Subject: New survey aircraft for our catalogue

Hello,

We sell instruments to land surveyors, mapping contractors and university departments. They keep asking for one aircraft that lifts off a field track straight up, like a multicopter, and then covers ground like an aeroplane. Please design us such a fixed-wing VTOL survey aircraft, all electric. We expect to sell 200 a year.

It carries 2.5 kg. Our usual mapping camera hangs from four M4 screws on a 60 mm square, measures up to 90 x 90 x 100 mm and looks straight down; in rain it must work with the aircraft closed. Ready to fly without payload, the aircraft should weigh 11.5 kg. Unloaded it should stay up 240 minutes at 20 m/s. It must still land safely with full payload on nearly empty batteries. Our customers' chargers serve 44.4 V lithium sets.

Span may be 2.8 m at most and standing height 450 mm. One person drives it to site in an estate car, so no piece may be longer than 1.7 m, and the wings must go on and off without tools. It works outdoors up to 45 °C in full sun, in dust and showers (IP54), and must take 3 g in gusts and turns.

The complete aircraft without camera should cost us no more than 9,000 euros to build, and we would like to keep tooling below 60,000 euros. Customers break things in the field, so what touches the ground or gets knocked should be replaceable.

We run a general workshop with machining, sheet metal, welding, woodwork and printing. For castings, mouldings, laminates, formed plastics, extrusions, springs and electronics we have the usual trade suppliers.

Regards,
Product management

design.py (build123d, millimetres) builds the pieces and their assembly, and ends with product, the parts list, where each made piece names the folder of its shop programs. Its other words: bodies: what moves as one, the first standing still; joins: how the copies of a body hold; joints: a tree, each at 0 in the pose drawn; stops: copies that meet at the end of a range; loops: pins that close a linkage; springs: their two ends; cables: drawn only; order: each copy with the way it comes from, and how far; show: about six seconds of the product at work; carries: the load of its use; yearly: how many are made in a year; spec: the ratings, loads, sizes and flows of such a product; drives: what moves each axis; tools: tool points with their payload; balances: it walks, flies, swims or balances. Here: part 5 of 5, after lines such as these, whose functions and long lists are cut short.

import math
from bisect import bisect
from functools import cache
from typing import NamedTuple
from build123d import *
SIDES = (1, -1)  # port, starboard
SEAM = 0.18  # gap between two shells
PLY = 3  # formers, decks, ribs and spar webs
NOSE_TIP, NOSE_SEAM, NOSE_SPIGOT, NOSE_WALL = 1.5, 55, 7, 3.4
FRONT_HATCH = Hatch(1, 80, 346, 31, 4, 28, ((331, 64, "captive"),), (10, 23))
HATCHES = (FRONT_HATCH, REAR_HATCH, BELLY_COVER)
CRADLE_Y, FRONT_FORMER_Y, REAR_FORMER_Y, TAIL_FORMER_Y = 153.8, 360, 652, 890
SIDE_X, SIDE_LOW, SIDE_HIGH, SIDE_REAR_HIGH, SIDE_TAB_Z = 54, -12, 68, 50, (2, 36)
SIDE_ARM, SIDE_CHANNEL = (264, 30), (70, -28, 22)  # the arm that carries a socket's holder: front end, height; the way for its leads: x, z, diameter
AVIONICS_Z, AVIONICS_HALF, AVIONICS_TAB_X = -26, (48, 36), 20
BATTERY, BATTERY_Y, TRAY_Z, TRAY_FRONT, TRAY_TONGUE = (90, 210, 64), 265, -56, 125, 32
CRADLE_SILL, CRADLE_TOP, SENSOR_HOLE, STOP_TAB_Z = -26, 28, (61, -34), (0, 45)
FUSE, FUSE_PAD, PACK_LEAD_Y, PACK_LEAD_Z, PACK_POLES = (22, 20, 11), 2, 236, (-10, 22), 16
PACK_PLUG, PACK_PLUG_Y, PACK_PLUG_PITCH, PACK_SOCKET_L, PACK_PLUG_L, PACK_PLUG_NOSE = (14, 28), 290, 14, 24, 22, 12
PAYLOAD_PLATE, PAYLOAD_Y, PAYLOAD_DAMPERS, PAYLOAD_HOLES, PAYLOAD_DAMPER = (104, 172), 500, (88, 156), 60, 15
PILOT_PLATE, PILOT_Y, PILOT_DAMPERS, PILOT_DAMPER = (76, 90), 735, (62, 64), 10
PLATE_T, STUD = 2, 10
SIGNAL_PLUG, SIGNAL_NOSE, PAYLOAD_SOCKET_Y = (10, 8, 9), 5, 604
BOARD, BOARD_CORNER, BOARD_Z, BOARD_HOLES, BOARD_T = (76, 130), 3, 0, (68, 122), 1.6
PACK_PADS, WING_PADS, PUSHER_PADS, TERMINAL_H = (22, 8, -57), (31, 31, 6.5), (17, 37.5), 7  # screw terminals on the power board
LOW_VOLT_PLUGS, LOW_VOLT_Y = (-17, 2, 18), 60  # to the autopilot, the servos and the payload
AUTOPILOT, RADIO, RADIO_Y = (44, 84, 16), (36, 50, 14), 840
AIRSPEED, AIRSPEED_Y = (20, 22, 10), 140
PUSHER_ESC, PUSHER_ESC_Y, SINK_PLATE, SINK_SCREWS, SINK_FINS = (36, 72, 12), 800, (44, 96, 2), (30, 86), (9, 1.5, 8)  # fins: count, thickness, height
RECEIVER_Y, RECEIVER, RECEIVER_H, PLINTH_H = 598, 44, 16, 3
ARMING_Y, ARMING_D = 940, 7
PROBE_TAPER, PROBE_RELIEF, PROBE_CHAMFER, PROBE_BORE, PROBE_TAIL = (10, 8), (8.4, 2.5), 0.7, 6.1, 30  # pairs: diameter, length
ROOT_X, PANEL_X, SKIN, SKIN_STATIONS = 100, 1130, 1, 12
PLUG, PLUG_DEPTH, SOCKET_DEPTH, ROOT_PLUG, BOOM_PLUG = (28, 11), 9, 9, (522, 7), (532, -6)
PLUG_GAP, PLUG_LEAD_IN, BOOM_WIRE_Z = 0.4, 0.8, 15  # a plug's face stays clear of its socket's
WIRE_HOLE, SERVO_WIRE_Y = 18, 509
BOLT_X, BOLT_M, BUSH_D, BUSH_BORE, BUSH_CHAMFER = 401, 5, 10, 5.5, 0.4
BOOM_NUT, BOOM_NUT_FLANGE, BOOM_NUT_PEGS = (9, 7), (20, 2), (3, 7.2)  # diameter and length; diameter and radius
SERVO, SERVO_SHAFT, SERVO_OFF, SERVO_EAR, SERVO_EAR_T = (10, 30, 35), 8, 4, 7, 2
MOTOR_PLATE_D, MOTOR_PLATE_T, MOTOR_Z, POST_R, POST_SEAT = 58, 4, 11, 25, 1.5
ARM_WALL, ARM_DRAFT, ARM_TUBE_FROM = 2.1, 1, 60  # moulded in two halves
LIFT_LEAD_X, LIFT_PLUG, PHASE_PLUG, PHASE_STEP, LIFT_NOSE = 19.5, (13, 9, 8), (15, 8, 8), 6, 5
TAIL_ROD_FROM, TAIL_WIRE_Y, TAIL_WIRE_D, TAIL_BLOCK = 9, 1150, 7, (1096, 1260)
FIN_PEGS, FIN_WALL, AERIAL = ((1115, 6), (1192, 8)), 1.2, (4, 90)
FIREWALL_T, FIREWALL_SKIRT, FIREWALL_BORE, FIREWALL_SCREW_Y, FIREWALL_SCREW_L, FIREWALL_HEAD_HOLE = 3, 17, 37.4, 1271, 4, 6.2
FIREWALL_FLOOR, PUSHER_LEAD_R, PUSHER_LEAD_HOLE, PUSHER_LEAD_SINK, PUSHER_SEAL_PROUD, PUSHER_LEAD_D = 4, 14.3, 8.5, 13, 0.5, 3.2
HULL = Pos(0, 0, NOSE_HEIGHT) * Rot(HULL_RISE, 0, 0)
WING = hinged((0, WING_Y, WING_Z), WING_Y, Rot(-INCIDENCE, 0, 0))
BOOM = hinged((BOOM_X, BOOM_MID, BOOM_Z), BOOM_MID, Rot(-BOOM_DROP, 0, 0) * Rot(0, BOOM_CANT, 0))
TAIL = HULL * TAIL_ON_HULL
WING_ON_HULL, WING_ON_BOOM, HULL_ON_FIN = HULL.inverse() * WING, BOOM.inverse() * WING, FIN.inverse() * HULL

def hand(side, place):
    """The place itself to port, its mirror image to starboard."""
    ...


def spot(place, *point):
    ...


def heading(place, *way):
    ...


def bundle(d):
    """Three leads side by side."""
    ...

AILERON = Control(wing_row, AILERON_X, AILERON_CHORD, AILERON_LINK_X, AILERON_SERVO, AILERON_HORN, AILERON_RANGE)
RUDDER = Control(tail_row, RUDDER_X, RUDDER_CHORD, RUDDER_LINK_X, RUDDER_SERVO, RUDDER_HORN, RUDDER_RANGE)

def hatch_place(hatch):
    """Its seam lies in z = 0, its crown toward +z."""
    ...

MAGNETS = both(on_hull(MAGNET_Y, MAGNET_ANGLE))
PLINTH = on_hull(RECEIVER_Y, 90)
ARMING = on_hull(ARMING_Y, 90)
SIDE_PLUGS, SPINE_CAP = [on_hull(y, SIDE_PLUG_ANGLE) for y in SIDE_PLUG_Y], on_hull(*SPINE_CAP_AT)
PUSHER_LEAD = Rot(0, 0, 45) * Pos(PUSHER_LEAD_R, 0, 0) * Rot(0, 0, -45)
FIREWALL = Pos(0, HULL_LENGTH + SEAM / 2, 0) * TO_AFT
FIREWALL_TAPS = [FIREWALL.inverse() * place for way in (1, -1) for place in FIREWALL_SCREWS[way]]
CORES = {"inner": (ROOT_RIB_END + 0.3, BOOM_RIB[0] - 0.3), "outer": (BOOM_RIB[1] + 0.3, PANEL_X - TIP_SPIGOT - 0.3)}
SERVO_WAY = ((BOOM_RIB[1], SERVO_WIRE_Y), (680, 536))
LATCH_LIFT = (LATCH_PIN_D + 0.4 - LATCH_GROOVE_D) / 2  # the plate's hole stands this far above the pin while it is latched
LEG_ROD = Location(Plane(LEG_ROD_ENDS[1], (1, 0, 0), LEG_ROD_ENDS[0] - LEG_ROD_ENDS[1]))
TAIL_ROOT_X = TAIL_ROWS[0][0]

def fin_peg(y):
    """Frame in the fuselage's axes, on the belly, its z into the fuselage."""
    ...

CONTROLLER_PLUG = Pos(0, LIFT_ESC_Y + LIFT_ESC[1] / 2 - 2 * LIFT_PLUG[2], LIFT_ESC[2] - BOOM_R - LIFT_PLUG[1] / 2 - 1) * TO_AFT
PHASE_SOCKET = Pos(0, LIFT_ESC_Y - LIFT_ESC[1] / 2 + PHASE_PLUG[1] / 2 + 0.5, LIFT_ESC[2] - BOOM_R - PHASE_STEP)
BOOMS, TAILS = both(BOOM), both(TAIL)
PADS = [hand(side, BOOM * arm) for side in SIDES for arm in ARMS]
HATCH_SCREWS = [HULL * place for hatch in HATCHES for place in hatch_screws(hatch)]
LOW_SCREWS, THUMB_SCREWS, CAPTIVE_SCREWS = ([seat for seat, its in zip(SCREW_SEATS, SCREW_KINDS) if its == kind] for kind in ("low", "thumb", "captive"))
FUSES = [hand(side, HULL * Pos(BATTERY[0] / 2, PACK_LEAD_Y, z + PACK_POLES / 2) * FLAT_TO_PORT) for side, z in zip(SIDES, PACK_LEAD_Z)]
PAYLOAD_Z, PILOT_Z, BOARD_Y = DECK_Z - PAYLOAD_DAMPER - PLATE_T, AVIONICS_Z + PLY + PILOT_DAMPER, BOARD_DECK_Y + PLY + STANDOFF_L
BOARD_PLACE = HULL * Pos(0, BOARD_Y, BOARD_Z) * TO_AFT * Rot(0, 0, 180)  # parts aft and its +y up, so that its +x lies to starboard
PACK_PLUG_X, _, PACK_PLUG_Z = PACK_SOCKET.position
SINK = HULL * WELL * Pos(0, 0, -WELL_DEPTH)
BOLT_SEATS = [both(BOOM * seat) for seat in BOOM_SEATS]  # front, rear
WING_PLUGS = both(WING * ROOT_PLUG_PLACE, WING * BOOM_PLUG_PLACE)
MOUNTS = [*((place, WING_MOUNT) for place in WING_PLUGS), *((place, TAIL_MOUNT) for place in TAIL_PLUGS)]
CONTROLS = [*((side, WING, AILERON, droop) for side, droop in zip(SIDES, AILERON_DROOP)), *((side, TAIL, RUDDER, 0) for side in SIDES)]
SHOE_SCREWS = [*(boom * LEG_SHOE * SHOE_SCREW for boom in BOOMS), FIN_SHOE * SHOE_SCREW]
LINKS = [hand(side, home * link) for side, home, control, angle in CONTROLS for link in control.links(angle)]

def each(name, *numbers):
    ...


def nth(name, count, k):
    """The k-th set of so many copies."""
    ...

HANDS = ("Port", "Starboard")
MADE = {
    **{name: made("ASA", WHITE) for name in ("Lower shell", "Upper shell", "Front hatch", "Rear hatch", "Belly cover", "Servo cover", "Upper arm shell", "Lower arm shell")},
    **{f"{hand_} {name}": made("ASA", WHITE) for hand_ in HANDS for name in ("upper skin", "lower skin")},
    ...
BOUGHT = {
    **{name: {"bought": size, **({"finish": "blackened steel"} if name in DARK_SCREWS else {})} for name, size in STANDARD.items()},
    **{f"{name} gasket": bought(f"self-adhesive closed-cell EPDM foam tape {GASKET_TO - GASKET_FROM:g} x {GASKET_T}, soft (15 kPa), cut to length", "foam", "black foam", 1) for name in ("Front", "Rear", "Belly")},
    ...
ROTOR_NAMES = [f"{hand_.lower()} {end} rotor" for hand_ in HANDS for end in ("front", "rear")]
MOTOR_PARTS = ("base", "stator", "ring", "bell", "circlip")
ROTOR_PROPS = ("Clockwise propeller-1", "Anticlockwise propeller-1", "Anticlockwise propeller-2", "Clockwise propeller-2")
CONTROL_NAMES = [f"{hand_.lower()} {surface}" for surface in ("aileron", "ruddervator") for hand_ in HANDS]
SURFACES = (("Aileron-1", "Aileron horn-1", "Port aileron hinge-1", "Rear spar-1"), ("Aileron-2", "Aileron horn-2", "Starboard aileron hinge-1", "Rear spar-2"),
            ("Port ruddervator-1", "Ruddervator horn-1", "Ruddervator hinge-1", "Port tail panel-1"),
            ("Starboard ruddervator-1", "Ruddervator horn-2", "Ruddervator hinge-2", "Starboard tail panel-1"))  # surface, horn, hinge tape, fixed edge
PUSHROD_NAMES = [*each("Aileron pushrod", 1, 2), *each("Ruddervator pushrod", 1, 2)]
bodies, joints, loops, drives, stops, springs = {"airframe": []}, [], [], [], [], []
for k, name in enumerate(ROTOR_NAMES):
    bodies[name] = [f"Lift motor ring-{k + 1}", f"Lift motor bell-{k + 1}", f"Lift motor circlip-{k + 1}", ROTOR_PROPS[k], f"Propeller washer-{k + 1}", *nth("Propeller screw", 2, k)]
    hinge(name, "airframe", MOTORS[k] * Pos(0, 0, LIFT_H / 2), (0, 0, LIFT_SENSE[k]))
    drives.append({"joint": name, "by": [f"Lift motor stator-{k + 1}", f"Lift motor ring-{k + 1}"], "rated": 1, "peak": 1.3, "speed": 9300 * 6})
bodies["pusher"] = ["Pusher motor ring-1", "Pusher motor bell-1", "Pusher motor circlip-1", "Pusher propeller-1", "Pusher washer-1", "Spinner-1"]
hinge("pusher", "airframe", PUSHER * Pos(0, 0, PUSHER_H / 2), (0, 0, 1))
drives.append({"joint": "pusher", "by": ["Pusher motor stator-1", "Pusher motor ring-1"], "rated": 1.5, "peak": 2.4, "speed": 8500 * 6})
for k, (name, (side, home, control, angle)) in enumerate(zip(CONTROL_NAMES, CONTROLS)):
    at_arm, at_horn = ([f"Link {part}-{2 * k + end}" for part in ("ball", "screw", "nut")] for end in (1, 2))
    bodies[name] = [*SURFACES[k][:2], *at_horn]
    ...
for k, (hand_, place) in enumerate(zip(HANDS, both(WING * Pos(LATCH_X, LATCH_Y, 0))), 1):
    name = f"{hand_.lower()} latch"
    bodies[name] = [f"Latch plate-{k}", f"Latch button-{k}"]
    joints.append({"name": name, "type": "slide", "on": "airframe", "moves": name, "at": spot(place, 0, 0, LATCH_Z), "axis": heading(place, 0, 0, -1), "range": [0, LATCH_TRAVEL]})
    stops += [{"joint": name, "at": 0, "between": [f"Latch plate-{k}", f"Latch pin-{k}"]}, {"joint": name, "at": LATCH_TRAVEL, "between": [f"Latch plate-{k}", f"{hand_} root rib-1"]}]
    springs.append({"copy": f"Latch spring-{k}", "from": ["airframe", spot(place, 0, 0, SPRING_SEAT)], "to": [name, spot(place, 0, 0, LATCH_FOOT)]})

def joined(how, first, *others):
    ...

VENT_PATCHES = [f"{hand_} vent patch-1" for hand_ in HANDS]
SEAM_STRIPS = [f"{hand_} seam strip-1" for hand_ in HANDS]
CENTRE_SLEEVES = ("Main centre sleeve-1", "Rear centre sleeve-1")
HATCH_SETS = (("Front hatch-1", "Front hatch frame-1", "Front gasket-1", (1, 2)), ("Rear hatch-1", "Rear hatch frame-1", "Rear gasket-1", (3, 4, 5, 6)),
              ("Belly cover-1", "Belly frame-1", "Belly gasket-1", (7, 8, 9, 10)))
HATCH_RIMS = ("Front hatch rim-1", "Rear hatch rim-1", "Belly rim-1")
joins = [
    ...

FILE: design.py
    *joined("glue", "Battery stop-1", *each("Pack pad", 1, 2)), *joined("glue", "Firewall sleeve-1", "Lower shell-1", "Upper shell-1"),
    *([panel, rim, "glue"] for (panel, *_), rim in zip(HATCH_SETS, HATCH_RIMS)),
    *(join for strap in each("Battery strap", 1, 2) for join in joined("tie", strap, "Battery tray-1", *each("Battery", 1, 2))),
    *(join for k in (1, 2) for join in ([f"Battery socket-{k}", f"Battery plug-{k}", "press"], *joined("glue", f"Fuse pad-{k}", f"Battery-{k}", f"Pack fuse-{k}"))),
    *(join for k in (1, 2, 3, 4) for join in joined("press", f"Lift controller-{k}", f"Controller plug-{k}", f"Phase plug-{k}")),
    ["Autopilot plate-1", "Autopilot-1", "glue"], ["Receiver plinth-1", "Satellite receiver-1", "glue"],
    *joined("glue", "Probe mount-1", "Pitot tube-1", "Nose cone-1"),
    ["Firewall-1", "Pusher lead seal-1", "press"],  # wedged into its cone by the motor's screws
    *joined("glue", "Ventral fin-1", "Fin aerial-1", "Fin block-1"), ["Side plate-2", "Payload socket-1", "glue"],
    *(join for surface, horn_, tape, edge in SURFACES for join in ([surface, horn_, "glue"], [tape, edge, "glue"], [tape, surface, "glue"])),
    *([f"Motor plate-{k}", f"Lead grommet-{k}", "glue"] for k in (1, 2, 3, 4)),
    *(join for k in (1, 2, 3, 4) for join in joined("glue", f"Lower arm shell-{k}", f"Upper arm shell-{k}", *nth("Post limiter", 4, k - 1))),
]


def wing_ribs(hand_, k):
    return [f"{hand_} root rib-1", f"{hand_} boom rib-1", f"Aileron rib-{k}"]


for k, hand_ in enumerate(HANDS, 1):
    ribs, (upper_cap, lower_cap), sleeves = wing_ribs(hand_, k), nth("Spar cap", 2, k - 1), (f"Main wing sleeve-{k}", f"Rear wing sleeve-{k}")
    skins = (f"{hand_} lower skin-1", f"{hand_} upper skin-1")
    joins += [
        *joined("glue", f"{hand_} fairing-1", "Upper shell-1", *CENTRE_SLEEVES), [f"{hand_} fairing-1", f"Latch insert-{k}", "press"],
        *([f"Plug sleeve-{n}", f"Wing plug-{n}", "glue"] for n in (2 * k - 1, 2 * k)),
        *(join for bay in CORES for join in joined("glue", f"{hand_} {bay} core-1", *skins, f"Spar web-{k}") + joined("glue", f"{hand_} {bay} nose tape-1", *skins, f"{hand_} {bay} core-1")),
        *joined("glue", f"{hand_} lower skin-1", *ribs, lower_cap, f"Rear spar-{k}", f"{hand_} servo frame-1", f"{hand_} wing tip-1"),
        *joined("glue", f"{hand_} upper skin-1", *ribs, upper_cap, f"Rear spar-{k}", f"{hand_} lower skin-1", f"{hand_} servo frame-1", f"{hand_} wing tip-1"),
        *joined("glue", f"Spar web-{k}", upper_cap, lower_cap, *ribs[:2]),
        *joined("glue", ribs[0], *sleeves, f"Wing socket-{2 * k - 1}"),
        *joined("glue", ribs[1], *sleeves, f"Wing socket-{2 * k}", f"Front bush-{k}", f"Rear bush-{k}", *each("Bolt collar", k, k + 2)),
        [f"Latch plate-{k}", f"Latch button-{k}", "glue"], [skins[1], f"Root lug-{k}", "glue"],
        *joined("glue", f"{hand_} saddle-1", f"Boom tube-{k}", f"Index pin-{k}", f"Leg-{k}", *each("Boom nut", k, k + 2)),
        *joined("glue", f"Boom tube-{k}", f"Leg-{k}", *nth("Upper arm shell", 2, k - 1), *nth("Lower arm shell", 2, k - 1)),
        [f"Leg-{k}", f"Leg rod-{k}", "glue"], *joined("glue", f"{hand_} tail panel-1", f"Tail tip-{k}", f"Tail socket-{k}"),
        *joined("glue", "Tail block-1", f"Tail rod-{k}", f"Tail pin-{k}"),
        *joined("glue", f"{hand_} tail root-1", "Upper shell-1", f"Tail rod-{k}"),
        [f"Tail plug sleeve-{k}", f"Tail plug-{k}", "glue"], [f"{hand_} tail panel-1", f"Tail insert-{k}", "press"],
    ]

# Supply rails and circuits
#   44.4 V, 62 A in hover, 120 A in a transition, 206 A with every motor at its peak, which the autopilot allows for 5 s: two 6S packs, each through a 125 A fuse,
#     its 150 A anti-spark plug and 8 AWG, in series on the power board.
#     Each wing, 12 AWG, 31 A in hover and 74 A at most: 80 A root and boom plugs, 14 AWG to the 45 A plugs of two 60 A controllers, three 16 AWG phases to each lift motor.
#     These end in a 45 A plug, with a loop in the pad by which the motor is lifted clear; its contacts pass the grommet one by one. Both plugs in a pad are sealed.
#     Pusher, 12 AWG, 7 A in cruise and 58 A at most: a twisted pair, low along the starboard side and away from the compass, to the 80 A controller; three 14 AWG phases through the tail cone.
#   6 V, four times 3.5 A from the power board: each servo, 2 A at stall, has a fused converter and a pair of cores of its own, which its signal joins at the autopilot.
#     They run through the root and tail plugs. The servos' position sensors are their own.
#   5 V, 3.5 A from the power board: autopilot, and from it radio, satellite receiver and airspeed sensor, 1.5 A in all. The same lead brings the readings of voltage and current.
#   5 V, 3.5 A from a fused converter of its own: the payload's socket. Only its trigger line comes from the autopilot.
#   Throttle signals run from the autopilot to the five controllers. The motors have no encoders or brakes.
#   The arming button and the radio's kill command cut all five drives at the autopilot; pulling either battery plug opens the whole circuit.
#   The heavy leads end in ring lugs on the board's screw terminals, and the pusher's have bullet connectors; each is drawn in one length
#   The two clear lines in the nose are the probe's air hoses
POLES = ((1, "red silicone"), (-1, "black silicone"))


def cable(d, finish, *points):
    """Straight runs between the points, with a bend of up to five diameters at each."""
    ways = [(b - a).normalized() for a, b in zip(points, points[1:])]
    wanted = [0, *(5 * d * math.tan(math.radians(p.get_angle(q)) / 2) for p, q in zip(ways, ways[1:])), 0]
    room = [min(1, 0.97 * (b - a).length / (p + q + 1e-6)) for a, b, p, q in zip(points, points[1:], wanted, wanted[1:])]
    through = [(points[0], ways[0])]
    for k in range(1, len(points) - 1):
        back = max(wanted[k] * min(room[k - 1], room[k]), 1)
        through += [(points[k] - ways[k - 1] * back, ways[k - 1]), (points[k] + ways[k] * back, ways[k])]
    return {"d": d, "finish": finish, "through": [["airframe", *step] for step in (*through, (points[-1], ways[-1]))]}


def way_in(place, *points, side=1):
    return [Vector(side * p.X, p.Y, p.Z) for p in (spot(place, *point) for point in points)]


def twisted(points, radius, turn):
    """One strand of a pair along those points: it goes a quarter of the way round about every 15."""
    strand = []
    for a, b in zip(points, points[1:]):
        steps, way = round((b - a).length / 15), (b - a).normalized()
        across = way.cross(Vector(0, 0, 1)).normalized()
        for k in range(steps):
            angle = math.radians(turn + 90 * len(strand))
            strand.append(a + (b - a) * ((k + 0.5) / steps) + (across * math.cos(angle) + across.cross(way) * math.sin(angle)) * radius)
    return strand


def to_pilot(column, row, height):
    """Down into one of the autopilot's sockets."""
    return [(10 * column, PILOT_Y + 12 * row, z) for z in (height, PILOT_Z + PLATE_T + AUTOPILOT[2] - 4)]


LUG_Y, ROOT_BACK = BOARD_Y + BOARD_T + TERMINAL_H + 1, ROOT_X + SEAM / 2 - PLUG_DEPTH
ROOT_AT = spot(WING_ON_HULL, 0, *ROOT_PLUG)
BOOM_POLE, CONTROLLER_POLE, BOOM_LANE, BOOM_TIER = 7, 3.5, 1.7, 5  # a supply lead from the middle of each plug; each arm's leads keep to one side, and lie one above another
SLACK_WAVES, SLACK_SWING, SLACK_PITCH = 8, 6.5, 30  # by which a controller comes out of its window
cables = []
for k, side in enumerate(SIDES):
    for pole, colour in POLES:
        plug_y, outer = PACK_PLUG_Y - pole * PACK_PLUG_PITCH / 2, pole != side
        pole_x, pole_z = BATTERY[0] / 2 + (FUSE_PAD + FUSE[2]) * (pole > 0), PACK_LEAD_Z[k] + pole * PACK_POLES / 2
        cables.append(cable(6, colour, *way_in(HULL, (pole_x, PACK_LEAD_Y, pole_z), (75 - 2 * pole, PACK_LEAD_Y + 4 * pole, pole_z), (PACK_PLUG_X - 2, PACK_LEAD_Y + 10 * pole, 66 - 4 * pole),
                                               (PACK_PLUG_X, plug_y, 66 - 4 * pole), (PACK_PLUG_X, plug_y, PACK_PLUG_Z + PACK_PLUG_L), side=side)))
        if pole > 0:
            cables.append(cable(6, colour, *way_in(FUSES[k], (0, 0, 0), (0, 0, FUSE_PAD))))
        pad_x, low, turn_y = PACK_PADS[0 if outer else 1], SIDE_CHANNEL[1] + (-4 if outer else 4), LUG_Y + 4
        out = SIDE_CHANNEL[0] + (4 if outer else -2)
        cables.append(cable(6, colour, *way_in(HULL, (PACK_PLUG_X, plug_y, PACK_PLUG_Z - PACK_SOCKET_L), (PACK_PLUG_X + 3 * pole, plug_y, SIDE_CHANNEL[1] - 4 * pole), (out, FRONT_FORMER_Y - 10, low),
                                               (out, turn_y, low), (pad_x, turn_y, low), (pad_x, LUG_Y, BOARD_Z + PACK_PADS[2]), side=side)))
        pad_z, lead_x, lead_y = BOARD_Z + WING_PADS[1] - pole * WING_PADS[2], 66 + 2.2 * pole, ROOT_AT.Y - 5 * pole
        cables.append(cable(4, colour, *way_in(HULL, (WING_PADS[0], LUG_Y, pad_z), (lead_x, LUG_Y, pad_z), (lead_x, LUG_Y + 36, 25), (lead_x, lead_y, 25), (lead_x, lead_y, ROOT_AT.Z), side=side),
                            *way_in(WING, (ROOT_BACK, ROOT_PLUG[0] - 5 * pole, ROOT_PLUG[1]), side=side)))
    for d, colour, aft in ((4, POLES[0][1], -5), (4, POLES[1][1], 5), (3, "grey silicone", 0)):
        cables.append(cable(d, colour, *way_in(WING, (ROOT_X + SOCKET_DEPTH, ROOT_PLUG[0] + aft, ROOT_PLUG[1]), (290, ROOT_PLUG[0] + aft, ROOT_PLUG[1]), (360, BOOM_PLUG[0] + aft, BOOM_WIRE_Z),
                                               (BOLT_X, BOOM_PLUG[0] + aft, BOOM_WIRE_Z), (BOLT_X, BOOM_PLUG[0] + aft, BOOM_PLUG[1] + SOCKET_DEPTH), side=side)))
    cables.append(cable(3, "grey silicone", *way_in(HULL, *to_pilot(1, -2, 28)[::-1], (38, 645, 28), (76, 595, 28), (76, ROOT_AT.Y, 28), (76, ROOT_AT.Y, ROOT_AT.Z), side=side),
                        *way_in(WING, (ROOT_BACK, *ROOT_PLUG), side=side)))
    servo_lead = [(-SERVO_OFF - SERVO[2] - out, SERVO_SHAFT - SERVO[1] / 2, 0) for out in (12, 0)]
    to_aileron = [*way_in(WING, (ROOT_X + SOCKET_DEPTH, ROOT_PLUG[0] - 9, ROOT_PLUG[1]), (340, ROOT_PLUG[0] - 9, ROOT_PLUG[1]), (375, SERVO_WIRE_Y, ROOT_PLUG[1]),
                          (*SERVO_WAY[0], ROOT_PLUG[1]), (SERVO_WAY[1][0] - 15, SERVO_WAY[1][1] - 1, 5.5), side=side),
                  *way_in(WING * AILERON.servo, *servo_lead, side=side)]
    to_tail = [*way_in(HULL, *to_pilot(1, 1, 22)[::-1], (12, 900, 16), (9, 1080, -9), (5, 1135, -9), side=side),
               *way_in(TAIL, (-2, TAIL_WIRE_Y, 0), (TAIL_ROOT_X - SIGNAL_PLUG[2], TAIL_WIRE_Y, 0), side=side)]
    to_rudder = [*way_in(TAIL, (TAIL_ROOT_X + SIGNAL_PLUG[2], TAIL_WIRE_Y + 2, 0), side=side), *way_in(TAIL * RUDDER.servo, servo_lead[1], side=side)]
    for strand, colour in enumerate(("black plastic", "red plastic", "orange plastic"), -1):  # return, 6 V, signal
        cables += [cable(1.2, colour, *(point + Vector(side, -1, 0) * 1.2 * strand for point in way)) for way in (to_aileron, to_tail, to_rudder)]
    for end in (-1, 1):
        pad = PADS[2 * k + (end > 0)]
        for d, pole, colour in ((3.2, *POLES[0]), (3.2, *POLES[1]), (2, 0, "grey silicone")):  # plus from the boom plug's fore contact, minus from its aft one, the signal from between them
            start, low = spot(WING_ON_BOOM, BOLT_X - BOOM_LANE * end, BOOM_PLUG[0] - BOOM_POLE * pole, BOOM_PLUG[1] - PLUG_DEPTH), -1 - BOOM_TIER * pole * end
            slack = [(SLACK_SWING * side * (-1) ** n, ARM_TUBE_FROM + SLACK_PITCH * n, low) for n in range(SLACK_WAVES, 0, -1)]
            cables.append(cable(d, colour, *way_in(BOOM, start, (start.X, start.Y, low), side=side),
                                *way_in(pad, *slack, *((CONTROLLER_POLE * pole, y, -2) for y in (ARM_TUBE_FROM, CONTROLLER_PLUG.position.Y + LIFT_PLUG[2])))))
        for strand, (x, y) in enumerate(bundle(2.6), -1):
            z, face = 0.5 + 2.7 * strand, PHASE_SOCKET.position.Y - PHASE_PLUG[1] / 2
            cables.append(cable(2.6, "black silicone", *way_in(pad, (-5.5, face, z), (-6.5, -31.5, z), (10, -31.5, z), (10, -15, z - 1), (LIFT_LEAD_X + x, y, z - 7), (LIFT_LEAD_X + x, y, MOTOR_Z + 5.5))))
    cables.append(cable(3, "clear", *way_in(HULL, (1.6, NOSE_TIP + PROBE_TAIL, 0), (2, 55, 0), (4, 110, -47), (4, AIRSPEED_Y - AIRSPEED[1] / 2, -47), side=side)))
ESC_END, ESC_Z = PUSHER_ESC[1] / 2, 4 - PUSHER_ESC[2]
for pole, colour in POLES:
    x, pair = -pole * PUSHER_PADS[0], way_in(HULL, (-65, 425, 6), (-65, 585, -4), (-63, 615, -24), (-36, 634, -42), (-8, 652, -52), (0, 700, -60))
    cables.append(cable(4, colour, *way_in(HULL, (x, LUG_Y, BOARD_Z + PUSHER_PADS[1]), (x, LUG_Y + 3, 15 + 2.2 * pole), *((out, LUG_Y - 3, 15 + 2.2 * pole) for out in (-SIDE_X, -66 + 2.2 * pole))), *twisted(pair, 3, 90 - 90 * pole),
                        *way_in(SINK, (8 * pole, -ESC_END - 25, ESC_Z), (8 * pole, -ESC_END, ESC_Z))))
for x, low in bundle(PUSHER_LEAD_D):
    cables.append(cable(PUSHER_LEAD_D, "black silicone", *way_in(SINK, (-3 * x, ESC_END, ESC_Z + low / 2), (-3 * x, ESC_END + 18, ESC_Z + low / 2)),
                        *way_in(HULL, (3 * x, 882, -42 - low), (3 * x, 905, -40 - low), (x, 1080, -15 - low), (x, 1215, -12 - low)),
                        *way_in(HULL * FIREWALL * PUSHER_LEAD, (x, low, -25), (x, low, FIREWALL_T + 5.5))))
RADIO_Z, SOCKET_SIDE, SOCKET_Z = AVIONICS_Z + PLY + RADIO[2], SIGNAL_PLUG[0] - SIDE_X, SIDE_LOW + SIGNAL_PLUG[2] / 2
PILOT_FEED, SERVO_FEED, PAYLOAD_FEED = (way_in(BOARD_PLACE, (x, LOW_VOLT_Y, BOARD_T + 4), (x, BOARD[1] / 2 + 22, BOARD_T + 4)) for x in LOW_VOLT_PLUGS)
cables += [
    cable(4, "grey silicone", *PILOT_FEED, *way_in(HULL, (17, 480, 70), (17, 595, 53), (17, 660, 34), *to_pilot(1, -1, 34))),
    cable(5, "grey silicone", *SERVO_FEED, *way_in(HULL, (3, 480, 70), (8, 595, 53), (6, 630, 25), (0, 660, 21), *to_pilot(1, -3, 21))),
    cable(3, "grey silicone", *PAYLOAD_FEED, *way_in(HULL, (-18, 480, 70), (-22, PAYLOAD_SOCKET_Y - 2, 54), (-22, PAYLOAD_SOCKET_Y - 2, SOCKET_Z), (SOCKET_SIDE, PAYLOAD_SOCKET_Y - 2, SOCKET_Z))),
    cable(3, "black plastic", spot(HULL * PLINTH, 0, 0, PLINTH_H), *way_in(HULL, (0, RECEIVER_Y - 4, 44), (0, 660, 40), *to_pilot(-1, -1, 40))),
    cable(2.2, "black plastic", *way_in(HULL, (AIRSPEED[0] / 2, AIRSPEED_Y, -47), (SENSOR_HOLE[0] - 4, AIRSPEED_Y, SENSOR_HOLE[1] - 4), (SENSOR_HOLE[0], CRADLE_Y - 3, SENSOR_HOLE[1]),
                                        (SENSOR_HOLE[0], 180, SENSOR_HOLE[1]), (SIDE_X + 6, 300, SIDE_CHANNEL[1]), (SIDE_X + 8, 360, SIDE_CHANNEL[1]), (SIDE_X + 8, 420, -14), (SIDE_X + 8, 470, 4), (SIDE_X + 8, 570, 4),
                                        (SIDE_X + 8, 628, 19), (28, 630, 19), (28, PILOT_Y - 10, 16), *to_pilot(1, 0, 16))),
    cable(2, "black plastic", *way_in(HULL, *to_pilot(-1, -3, 14)[::-1], (-22, 660, 14), (-22, 622, 14), (-22, PAYLOAD_SOCKET_Y + 2, SOCKET_Z), (SOCKET_SIDE, PAYLOAD_SOCKET_Y + 2, SOCKET_Z))),
    cable(2.2, "black plastic", spot(HULL * ARMING, 0, 0, -12), *way_in(HULL, (0, ARMING_Y - 2, 22), (0, 860, 30), *to_pilot(-1, 0, 30))),
    cable(2.2, "black plastic", *way_in(HULL, *to_pilot(1, 2, 15)[::-1], (10, RADIO_Y - 15, 15), (10, RADIO_Y - 15, RADIO_Z))),
    cable(2, "grey silicone", *way_in(HULL, *to_pilot(-1, 2, 15)[::-1], (-14, 786, 15), (-14, 786, AVIONICS_Z - 10)), spot(SINK, 14, -14, -PUSHER_ESC[2])),
    cable(2, "black plastic", *way_in(HULL, (0, RADIO_Y + 15, RADIO_Z), (0, RADIO_Y + 15, 4), (0, 910, 4), (0, 1080, -21), (0, FIN_PEGS[1][0], -18)), spot(HULL * fin_peg(FIN_PEGS[1][0]), 0, 0, 0)),
]


def put(names, way=None, travel=40, **more):
    return {"put": [names] if isinstance(names, str) else list(names), **({"from": way, "travel": travel} if way else {}), **more}


def along(place, names, travel=40, way=(0, 0, 1), **more):
    return put(names, heading(place, *way), travel, **more)


def singly(places, name, travel=25, way=(0, 0, 1), first=1):
    return [along(place, f"{name}-{k}", travel, way) for k, place in enumerate(places, first)]


def group(name, *steps):
    return {"group": name, "steps": list(steps)}


UP, DOWN, AFT, FORE = (0, 0, 1), (0, 0, -1), (0, 1, 0), (0, -1, 0)
OUT = [(side, 0, 0) for side in SIDES]


def frame_group(name, k):
    _, frame, tape, numbers = HATCH_SETS[k]
    steps = [put(frame), *(along(HATCH_SCREWS[n - 1], f"Hatch insert-{n}", 10) for n in numbers)]
    return group(name, *steps, *(singly([HULL * place for place in MAGNETS], "Hatch magnet", 12) if k == 0 else []))


def control_steps(k):
    side, home, control, angle = CONTROLS[k]
    seat, surface, (piece, horn_, tape, _) = hand(side, home * control.servo), hand(side, home * control.surface(angle)), SURFACES[k]
    name, ends = CONTROL_NAMES[k], (2 * k + 1, 2 * k + 2)
    return [
        along(home, tape, 60, AFT),
        group(name, put(piece), along(surface, horn_, 20, DOWN)), along(home, f"@{name}", 60, AFT),
        along(seat, [f"Servo case-{k + 1}", f"Servo arm-{k + 1}"], 40, DOWN), along(seat, nth("Servo screw", 2, k), 20, DOWN),
        along(seat, f"Servo cover-{k + 1}", 30, DOWN), along(seat, nth("Cover screw", 2, k), 20, DOWN),
        group(f"{name} link", put(PUSHROD_NAMES[k]), *(along(LINKS[n - 1], names, 15, FORE) for n in ends for names in (f"Pushrod nut-{n}", [f"Link eye-{n}", f"Link ball-{n}"]))),
        along(LINKS[2 * k], f"@{name} link", 10), along(LINKS[2 * k], each("Link screw", *ends), 12), along(LINKS[2 * k], each("Link nut", *ends), 6, DOWN),
    ]

def floating_plug(name, k, first=0):
    """With its leads on it, and then its keeper. first: the mounts before those of its kind."""
    place, sponge = MOUNTS[first + k - 1][0], "Plug sleeve" if name == "Wing plug" else f"{name} sleeve"
    return [group(f"{name} {k}", put(f"{name}-{k}"), along(place, f"{sponge}-{k}", 15)), along(place, f"@{name} {k}", 20),
            along(place, f"{name} keeper-{k}", 20), along(place, nth("Keeper screw", 2, first + k - 1), 12)]


def through_bore(k, end):
    """A boom nut comes along the tube's bore, and is lifted into its seat."""
    boom, seat = BOOMS[k - 1], BOLT_SEATS[end][k - 1]
    lowered = spot(boom.inverse() * seat, 0, 0, -2 * BOOM_NUT[1])
    moves = [heading(seat, *DOWN) * 2 * BOOM_NUT[1], heading(boom, -1, 0, 0) * lowered.X, heading(boom, *(FORE, AFT)[end]) * 170]
    return put(f"Boom nut-{k + 2 * end}", path=moves)


def boom_steps(hand_, k):
    boom = BOOMS[k - 1]
    steps = [put(f"{hand_} saddle-1"), through_bore(k, 0), through_bore(k, 1),
             group(f"leg {k}", put(f"Leg-{k}"), along(boom * LEG_ROD, f"Leg rod-{k}", 170)), along(boom, f"@leg {k}", 40, DOWN),
             along(boom, f"Boom tube-{k}", 510, FORE), along(boom, f"Index pin-{k}", 25), along(boom, f"Leg shoe-{k}", 20, DOWN), along(SHOE_SCREWS[k - 1], f"Shoe screw-{k}", 12),
             *floating_plug("Wing plug", 2 * k)]  # its leads are fed down through the tube's slot, and drawn out of both ends
    for n in (2 * k - 1, 2 * k):
        pad = PADS[n - 1]
        steps += [along(pad, f"Lower arm shell-{n}", 30, DOWN), along(pad, f"Upper arm shell-{n}", 30), along(pad, nth("Post limiter", 4, n - 1), 30, DOWN),
                  group(f"lift controller {n}", put(f"Lift controller-{n}"), along(pad, f"Controller plug-{n}", 20, AFT)),
                  along(pad, f"@lift controller {n}", 25, DOWN), along(pad, nth("Controller screw", 2, n - 1), 12, DOWN),
                  group(f"lift drive {n}", put([*(f"Lift motor {part}-{n}" for part in MOTOR_PARTS), *nth("Lift motor bearing", 2, n - 1)]), along(pad, f"Motor plate-{n}", 15, DOWN),
                        along(pad, nth("Lift motor screw", 4, n - 1), 15, DOWN), along(pad, f"Lead grommet-{n}", 15, DOWN)),
                  along(pad, f"Phase plug-{n}", 30), along(pad, f"@lift drive {n}", 30), along(pad, nth("Pad screw", 4, n - 1), 30, DOWN)]  # it is plugged in while it is held over the open pad
    return steps


def wing_steps(hand_, k):
    ribs, inward = wing_ribs(hand_, k), OUT[2 - k]
    return [
        put(f"{hand_} lower skin-1"), along(WING, f"Spar cap-{2 * k}"), along(WING, [*ribs, f"{hand_} servo frame-1"]), along(WING, f"Rear spar-{k}"),
        *(step for bay in CORES for step in (group(f"{hand_} {bay} core", put(f"{hand_} {bay} core-1"), along(WING, f"{hand_} {bay} nose tape-1", 20, FORE)), along(WING, f"@{hand_} {bay} core"))),
        along(WING, f"Spar web-{k}"), along(WING, f"Spar cap-{2 * k - 1}"), put([f"Main wing sleeve-{k}", f"Rear wing sleeve-{k}"], inward, 320),
        put(f"Wing socket-{2 * k - 1}", inward, 15), along(WING, f"Wing socket-{2 * k}", 20, DOWN), along(WING, f"Latch spring-{k}"), along(WING, f"Latch plate-{k}"),
        along(WING, f"{hand_} wing tip-1"), along(WING, f"{hand_} upper skin-1"), along(WING, [f"Latch button-{k}", f"Root lug-{k}"], 10), along(WING, [f"Front bush-{k}", f"Rear bush-{k}"], 45, DOWN),
        along(WING, each("Bolt collar", k, k + 2), 15), *control_steps(k - 1), group(f"{hand_} boom", *boom_steps(hand_, k)), along(WING, f"@{hand_} boom", 60, DOWN),
        along(WING, [f"Front boom bolt-{k}", f"Rear boom bolt-{k}"], 50),
    ]


fuselage_steps = [
    group("inner frame", put("Side plate-1"), group("battery stop", put("Battery stop-1"), along(HULL, each("Pack pad", 1, 2), 15, FORE)), put("@battery stop", OUT[1], 20),
          *(group(f"payload deck {k}", put(f"Payload deck-{k}"), along(HULL, each("Payload damper", *ends), 20, DOWN), along(HULL, each("Damper nut", *ends), 15)) for k, ends in ((1, (2, 4)), (2, (1, 3)))),
          group("board deck", put("Board deck-1"), along(HULL, nth("Board standoff", 4, 0), 15, AFT), along(HULL, nth("Board nut", 4, 0), 10, FORE),
                along(HULL, "Power board-1", 15, AFT), along(HULL, nth("Board screw", 4, 0), 15, AFT)),
          *(put(name, OUT[1], 20) for name in ("@board deck", "@payload deck 1", "@payload deck 2", "Side plate-2")), put("Payload socket-1", OUT[0], 20),
          along(HULL, "Front former-1", 105, FORE), along(HULL, "Rear former-1", 20, AFT),
          *(group(f"{hand_} socket", put(f"{hand_} socket holder-1"), along(HULL, f"Battery socket-{k}", 30), along(HULL, nth("Socket screw", 2, k - 1), 15)) for k, hand_ in enumerate(HANDS, 1)),
          *(put(f"@{hand_} socket", out, 20) for hand_, out in zip(HANDS, OUT)), along(HULL, "Battery tray-1", 40, FORE), along(HULL, "Battery cradle-1", 40, FORE), along(HULL, "Airspeed sensor-1", 15),
          along(HULL, "Avionics deck-1", 20, AFT), along(HULL, "Tail former-1", 20, AFT), along(HULL, nth("Autopilot damper", 4, 0), 20),
          along(HULL, "Autopilot plate-1", 20), along(HULL, ["Autopilot-1", "Data radio-1"], 20), *(put(lap, out, 20) for lap, out in zip(SEAM_STRIPS, OUT))),
    group("well", put("Controller well-1"), along(SINK, nth("Heat sink insert", 4, 0), 15), along(SINK, "Controller gasket-1", 15)),
    group("nose", put("Nose cone-1"), along(HULL, "Probe mount-1", 25, FORE), along(HULL, "Probe nut-1", 70, AFT), along(HULL, "Pitot tube-1", 70, FORE)),
    frame_group("front frame", 0), frame_group("rear frame", 1), frame_group("belly frame", 2),
    group("top", put("Upper shell-1"), *(along(HULL, name, 120, DOWN) for name in ("@front frame", "@rear frame", "Tail block-1")),
          *singly([HULL * place for place in SIDE_PLUGS], "Side plug", 10), along(HULL * SPINE_CAP, "Spine cap-1", 10),
          along(HULL * ARMING, "Arming button-1", 20), along(HULL * PLINTH, "Receiver plinth-1", 15), along(HULL * PLINTH, "Satellite receiver-1", 15)),
    put("Lower shell-1"), along(HULL, "Fin block-1", 45), along(HULL, VENT_PATCHES, 30), along(HULL, "@well", 90),
    along(HULL, "@belly frame", 120), along(HULL, "@inner frame", 120), along(HULL, "@nose", 80), along(HULL, "Firewall sleeve-1", 50), along(HULL, "@top", 130),
    put(CENTRE_SLEEVES, OUT[0], 220),
    group("fin", put("Ventral fin-1"), along(HULL, "Fin aerial-1", 100), put("Fin shoe-1", DOWN, 20), along(SHOE_SCREWS[2], "Shoe screw-3", 12)), along(HULL, "@fin", 30, DOWN),
]
for k, (hand_, out) in enumerate(zip(HANDS, OUT), 1):
    fuselage_steps += [put(f"{hand_} fairing-1", out, 50), put(f"Latch insert-{k}", out, 20), *floating_plug("Wing plug", 2 * k - 1), put(f"Latch pin-{k}", out, 15),
                       along(TAILS[k - 1], [f"Tail rod-{k}", f"Tail pin-{k}"], 50, out), along(TAILS[k - 1], f"{hand_} tail root-1", 100, out),
                       *floating_plug("Tail plug", k, len(WING_PLUGS))]
fuselage_steps += [  # from below, with the hull closed and its leads drawn in
    along(SINK, "Pusher controller-1", 30), along(SINK, nth("Heat sink screw", 4, 0), 15),
    group("payload plate", put("Payload plate-1"), along(HULL, nth("Payload nut", 4, 0), 10)), along(HULL, "@payload plate", 135, DOWN), along(HULL, nth("Damper nut", 4, 1), 130, DOWN),
    put(["Main joiner-1", "Rear joiner-1"], OUT[0], 540),
]


def onto_wing(k, rest):
    """The wing lies in a cradle; the joiners slide into its sleeves, and the pin's cone pushes its latch down."""
    pushed = {name: heading(WING, *DOWN) * LATCH_LIFT for name in bodies[f"{HANDS[k - 1].lower()} latch"]}
    return [group(f"{HANDS[k - 1]} wing", *wing_steps(HANDS[k - 1], k)), put(f"@{HANDS[k - 1]} wing"), put(rest, OUT[2 - k], 330, aside=pushed)]


order = [group("fuselage and port wing", group("fuselage", *fuselage_steps), *onto_wing(1, "@fuselage")), *onto_wing(2, "@fuselage and port wing")]
for k, (hand_, out) in enumerate(zip(HANDS, OUT), 1):
    tail = TAILS[k - 1]
    order += [group(f"{hand_} tail", put(f"{hand_} tail panel-1"), along(tail, f"Tail tip-{k}", 20, out),
                    along(tail, f"Tail socket-{k}", 15, OUT[2 - k]), along(tail, f"Tail insert-{k}", 10), *control_steps(k + 1)),
              along(tail, f"@{hand_} tail", 80, out), along(tail, f"Tail washer-{k}", 5), along(tail, f"Tail screw-{k}", 16)]
order += [
    group("pusher drive", put([*(f"Pusher motor {part}-1" for part in MOTOR_PARTS), *each("Pusher motor bearing", 1, 2)]),
          along(HULL, "Pusher lead seal-1", 15, FORE), along(HULL, "Firewall-1", 15, FORE), along(HULL, nth("Pusher motor screw", 4, 0), 30, FORE), along(HULL, "Firewall ring-1", 10, FORE)),
    along(HULL, "@pusher drive", 30, AFT), *singly([HULL * FIREWALL * place for place in FIREWALL_TAPS], "Firewall screw", 10),
    *(along(HULL, name, 35, AFT) for name in ("Pusher propeller-1", "Pusher washer-1", "Spinner-1")),
    *(along(pad, names, 20) for k, pad in enumerate(PADS) for names in (ROTOR_PROPS[k], f"Propeller washer-{k + 1}", nth("Propeller screw", 2, k))),
    *(group(f"pack {k}", put(f"Battery-{k}"), *(along(FUSES[k - 1], f"{name}-{k}", 15) for name in ("Fuse pad", "Pack fuse"))) for k in (1, 2)),
    *(put(f"@pack {k}", path=[heading(HULL, *way) * far for way, far in ((UP, lift), (FORE, 53), (UP, 200))]) for k, lift in ((1, 30), (2, 1))),
    along(HULL, "Battery gate-1", 160), put(each("Battery strap", 1, 2), in_place="threaded"),
    along(HULL, each("Battery plug", 1, 2), 100),
    group("front hatch", put("Front hatch-1"), *singly([HULL * place for place in MAGNETS], "Hatch magnet", 10, DOWN, first=3), along(HULL * hatch_place(FRONT_HATCH), HATCH_RIMS[0], 70, DOWN)),
    group("rear hatch", put("Rear hatch-1"), along(HULL, HATCH_RIMS[1], 60, DOWN)),
    group("belly cover", put("Belly cover-1"), along(HULL, "Window frame-1", 20), along(HULL, "Window glass-1", 20), along(HULL, HATCH_RIMS[2], 90)),
    *singly(CAPTIVE_SCREWS, "Screw retainer", 12),
    *(along(HULL * hatch_place(hatch), names, 80) for hatch, (_, _, tape, _), panel in zip(HATCHES, HATCH_SETS, ("@front hatch", "@rear hatch", "@belly cover")) for names in (tape, panel)),
    *singly(LOW_SCREWS, "Hatch seal", 5), *singly(THUMB_SCREWS + CAPTIVE_SCREWS, "Wing screw seal", 5),
    *singly(LOW_SCREWS, "Hatch screw", 12), *singly(THUMB_SCREWS, "Thumb screw", 12), *singly(CAPTIVE_SCREWS, "Captive screw", 16),
]


def servos(roll, pitch):
    """Servo angles for the ailerons and the ruddervators."""
    wanted = (roll, -roll, pitch, pitch)
    return {f"{name} servo": round(control.arm_angle(to) - control.arm_angle(angle), 1) for name, to, (_, _, control, angle) in zip(CONTROL_NAMES, wanted, CONTROLS)}


def rotors(turns):
    return {name: 360 * turns for name in ROTOR_NAMES}


product = {
    "name": "Compound-wing VTOL survey aircraft",
    "yearly": 200,
    "pieces": {**{name: {"folder": name.lower().replace(" ", "_"), **entry} for name, entry in MADE.items()}, **BOUGHT},
    "bodies": bodies, "joins": joins, "joints": joints, "loops": loops, "stops": stops, "springs": springs, "drives": drives, "cables": cables, "order": order,
    "tools": [{"on": "Payload plate-1", "at": spot(HULL, 0, PAYLOAD_Y, PAYLOAD_Z - 55), "payload_kg": 2.5}],
    "carries": [{"on": ["Payload plate-1"], "newtons": 25}],
    "balances": True,
    "show": [
        {"move": rotors(4), "seconds": 1.5, "steady": True},
        {"move": {**rotors(7), "pusher": 720, **servos(0, -22)}, "seconds": 1.2, "steady": True},
        {"move": {"pusher": 1800, **servos(21, -10)}, "seconds": 1, "steady": True},
        {"move": {"pusher": 2880, **servos(-21, 18)}, "seconds": 1, "steady": True},
        {"move": {**rotors(11), "pusher": 3240, **servos(0, 0)}, "seconds": 1.5, "steady": True},
    ],
    "spec": {"size": [2500, None, 390], "grams": 11500, "volts": 44.4, "ip": 54},
}
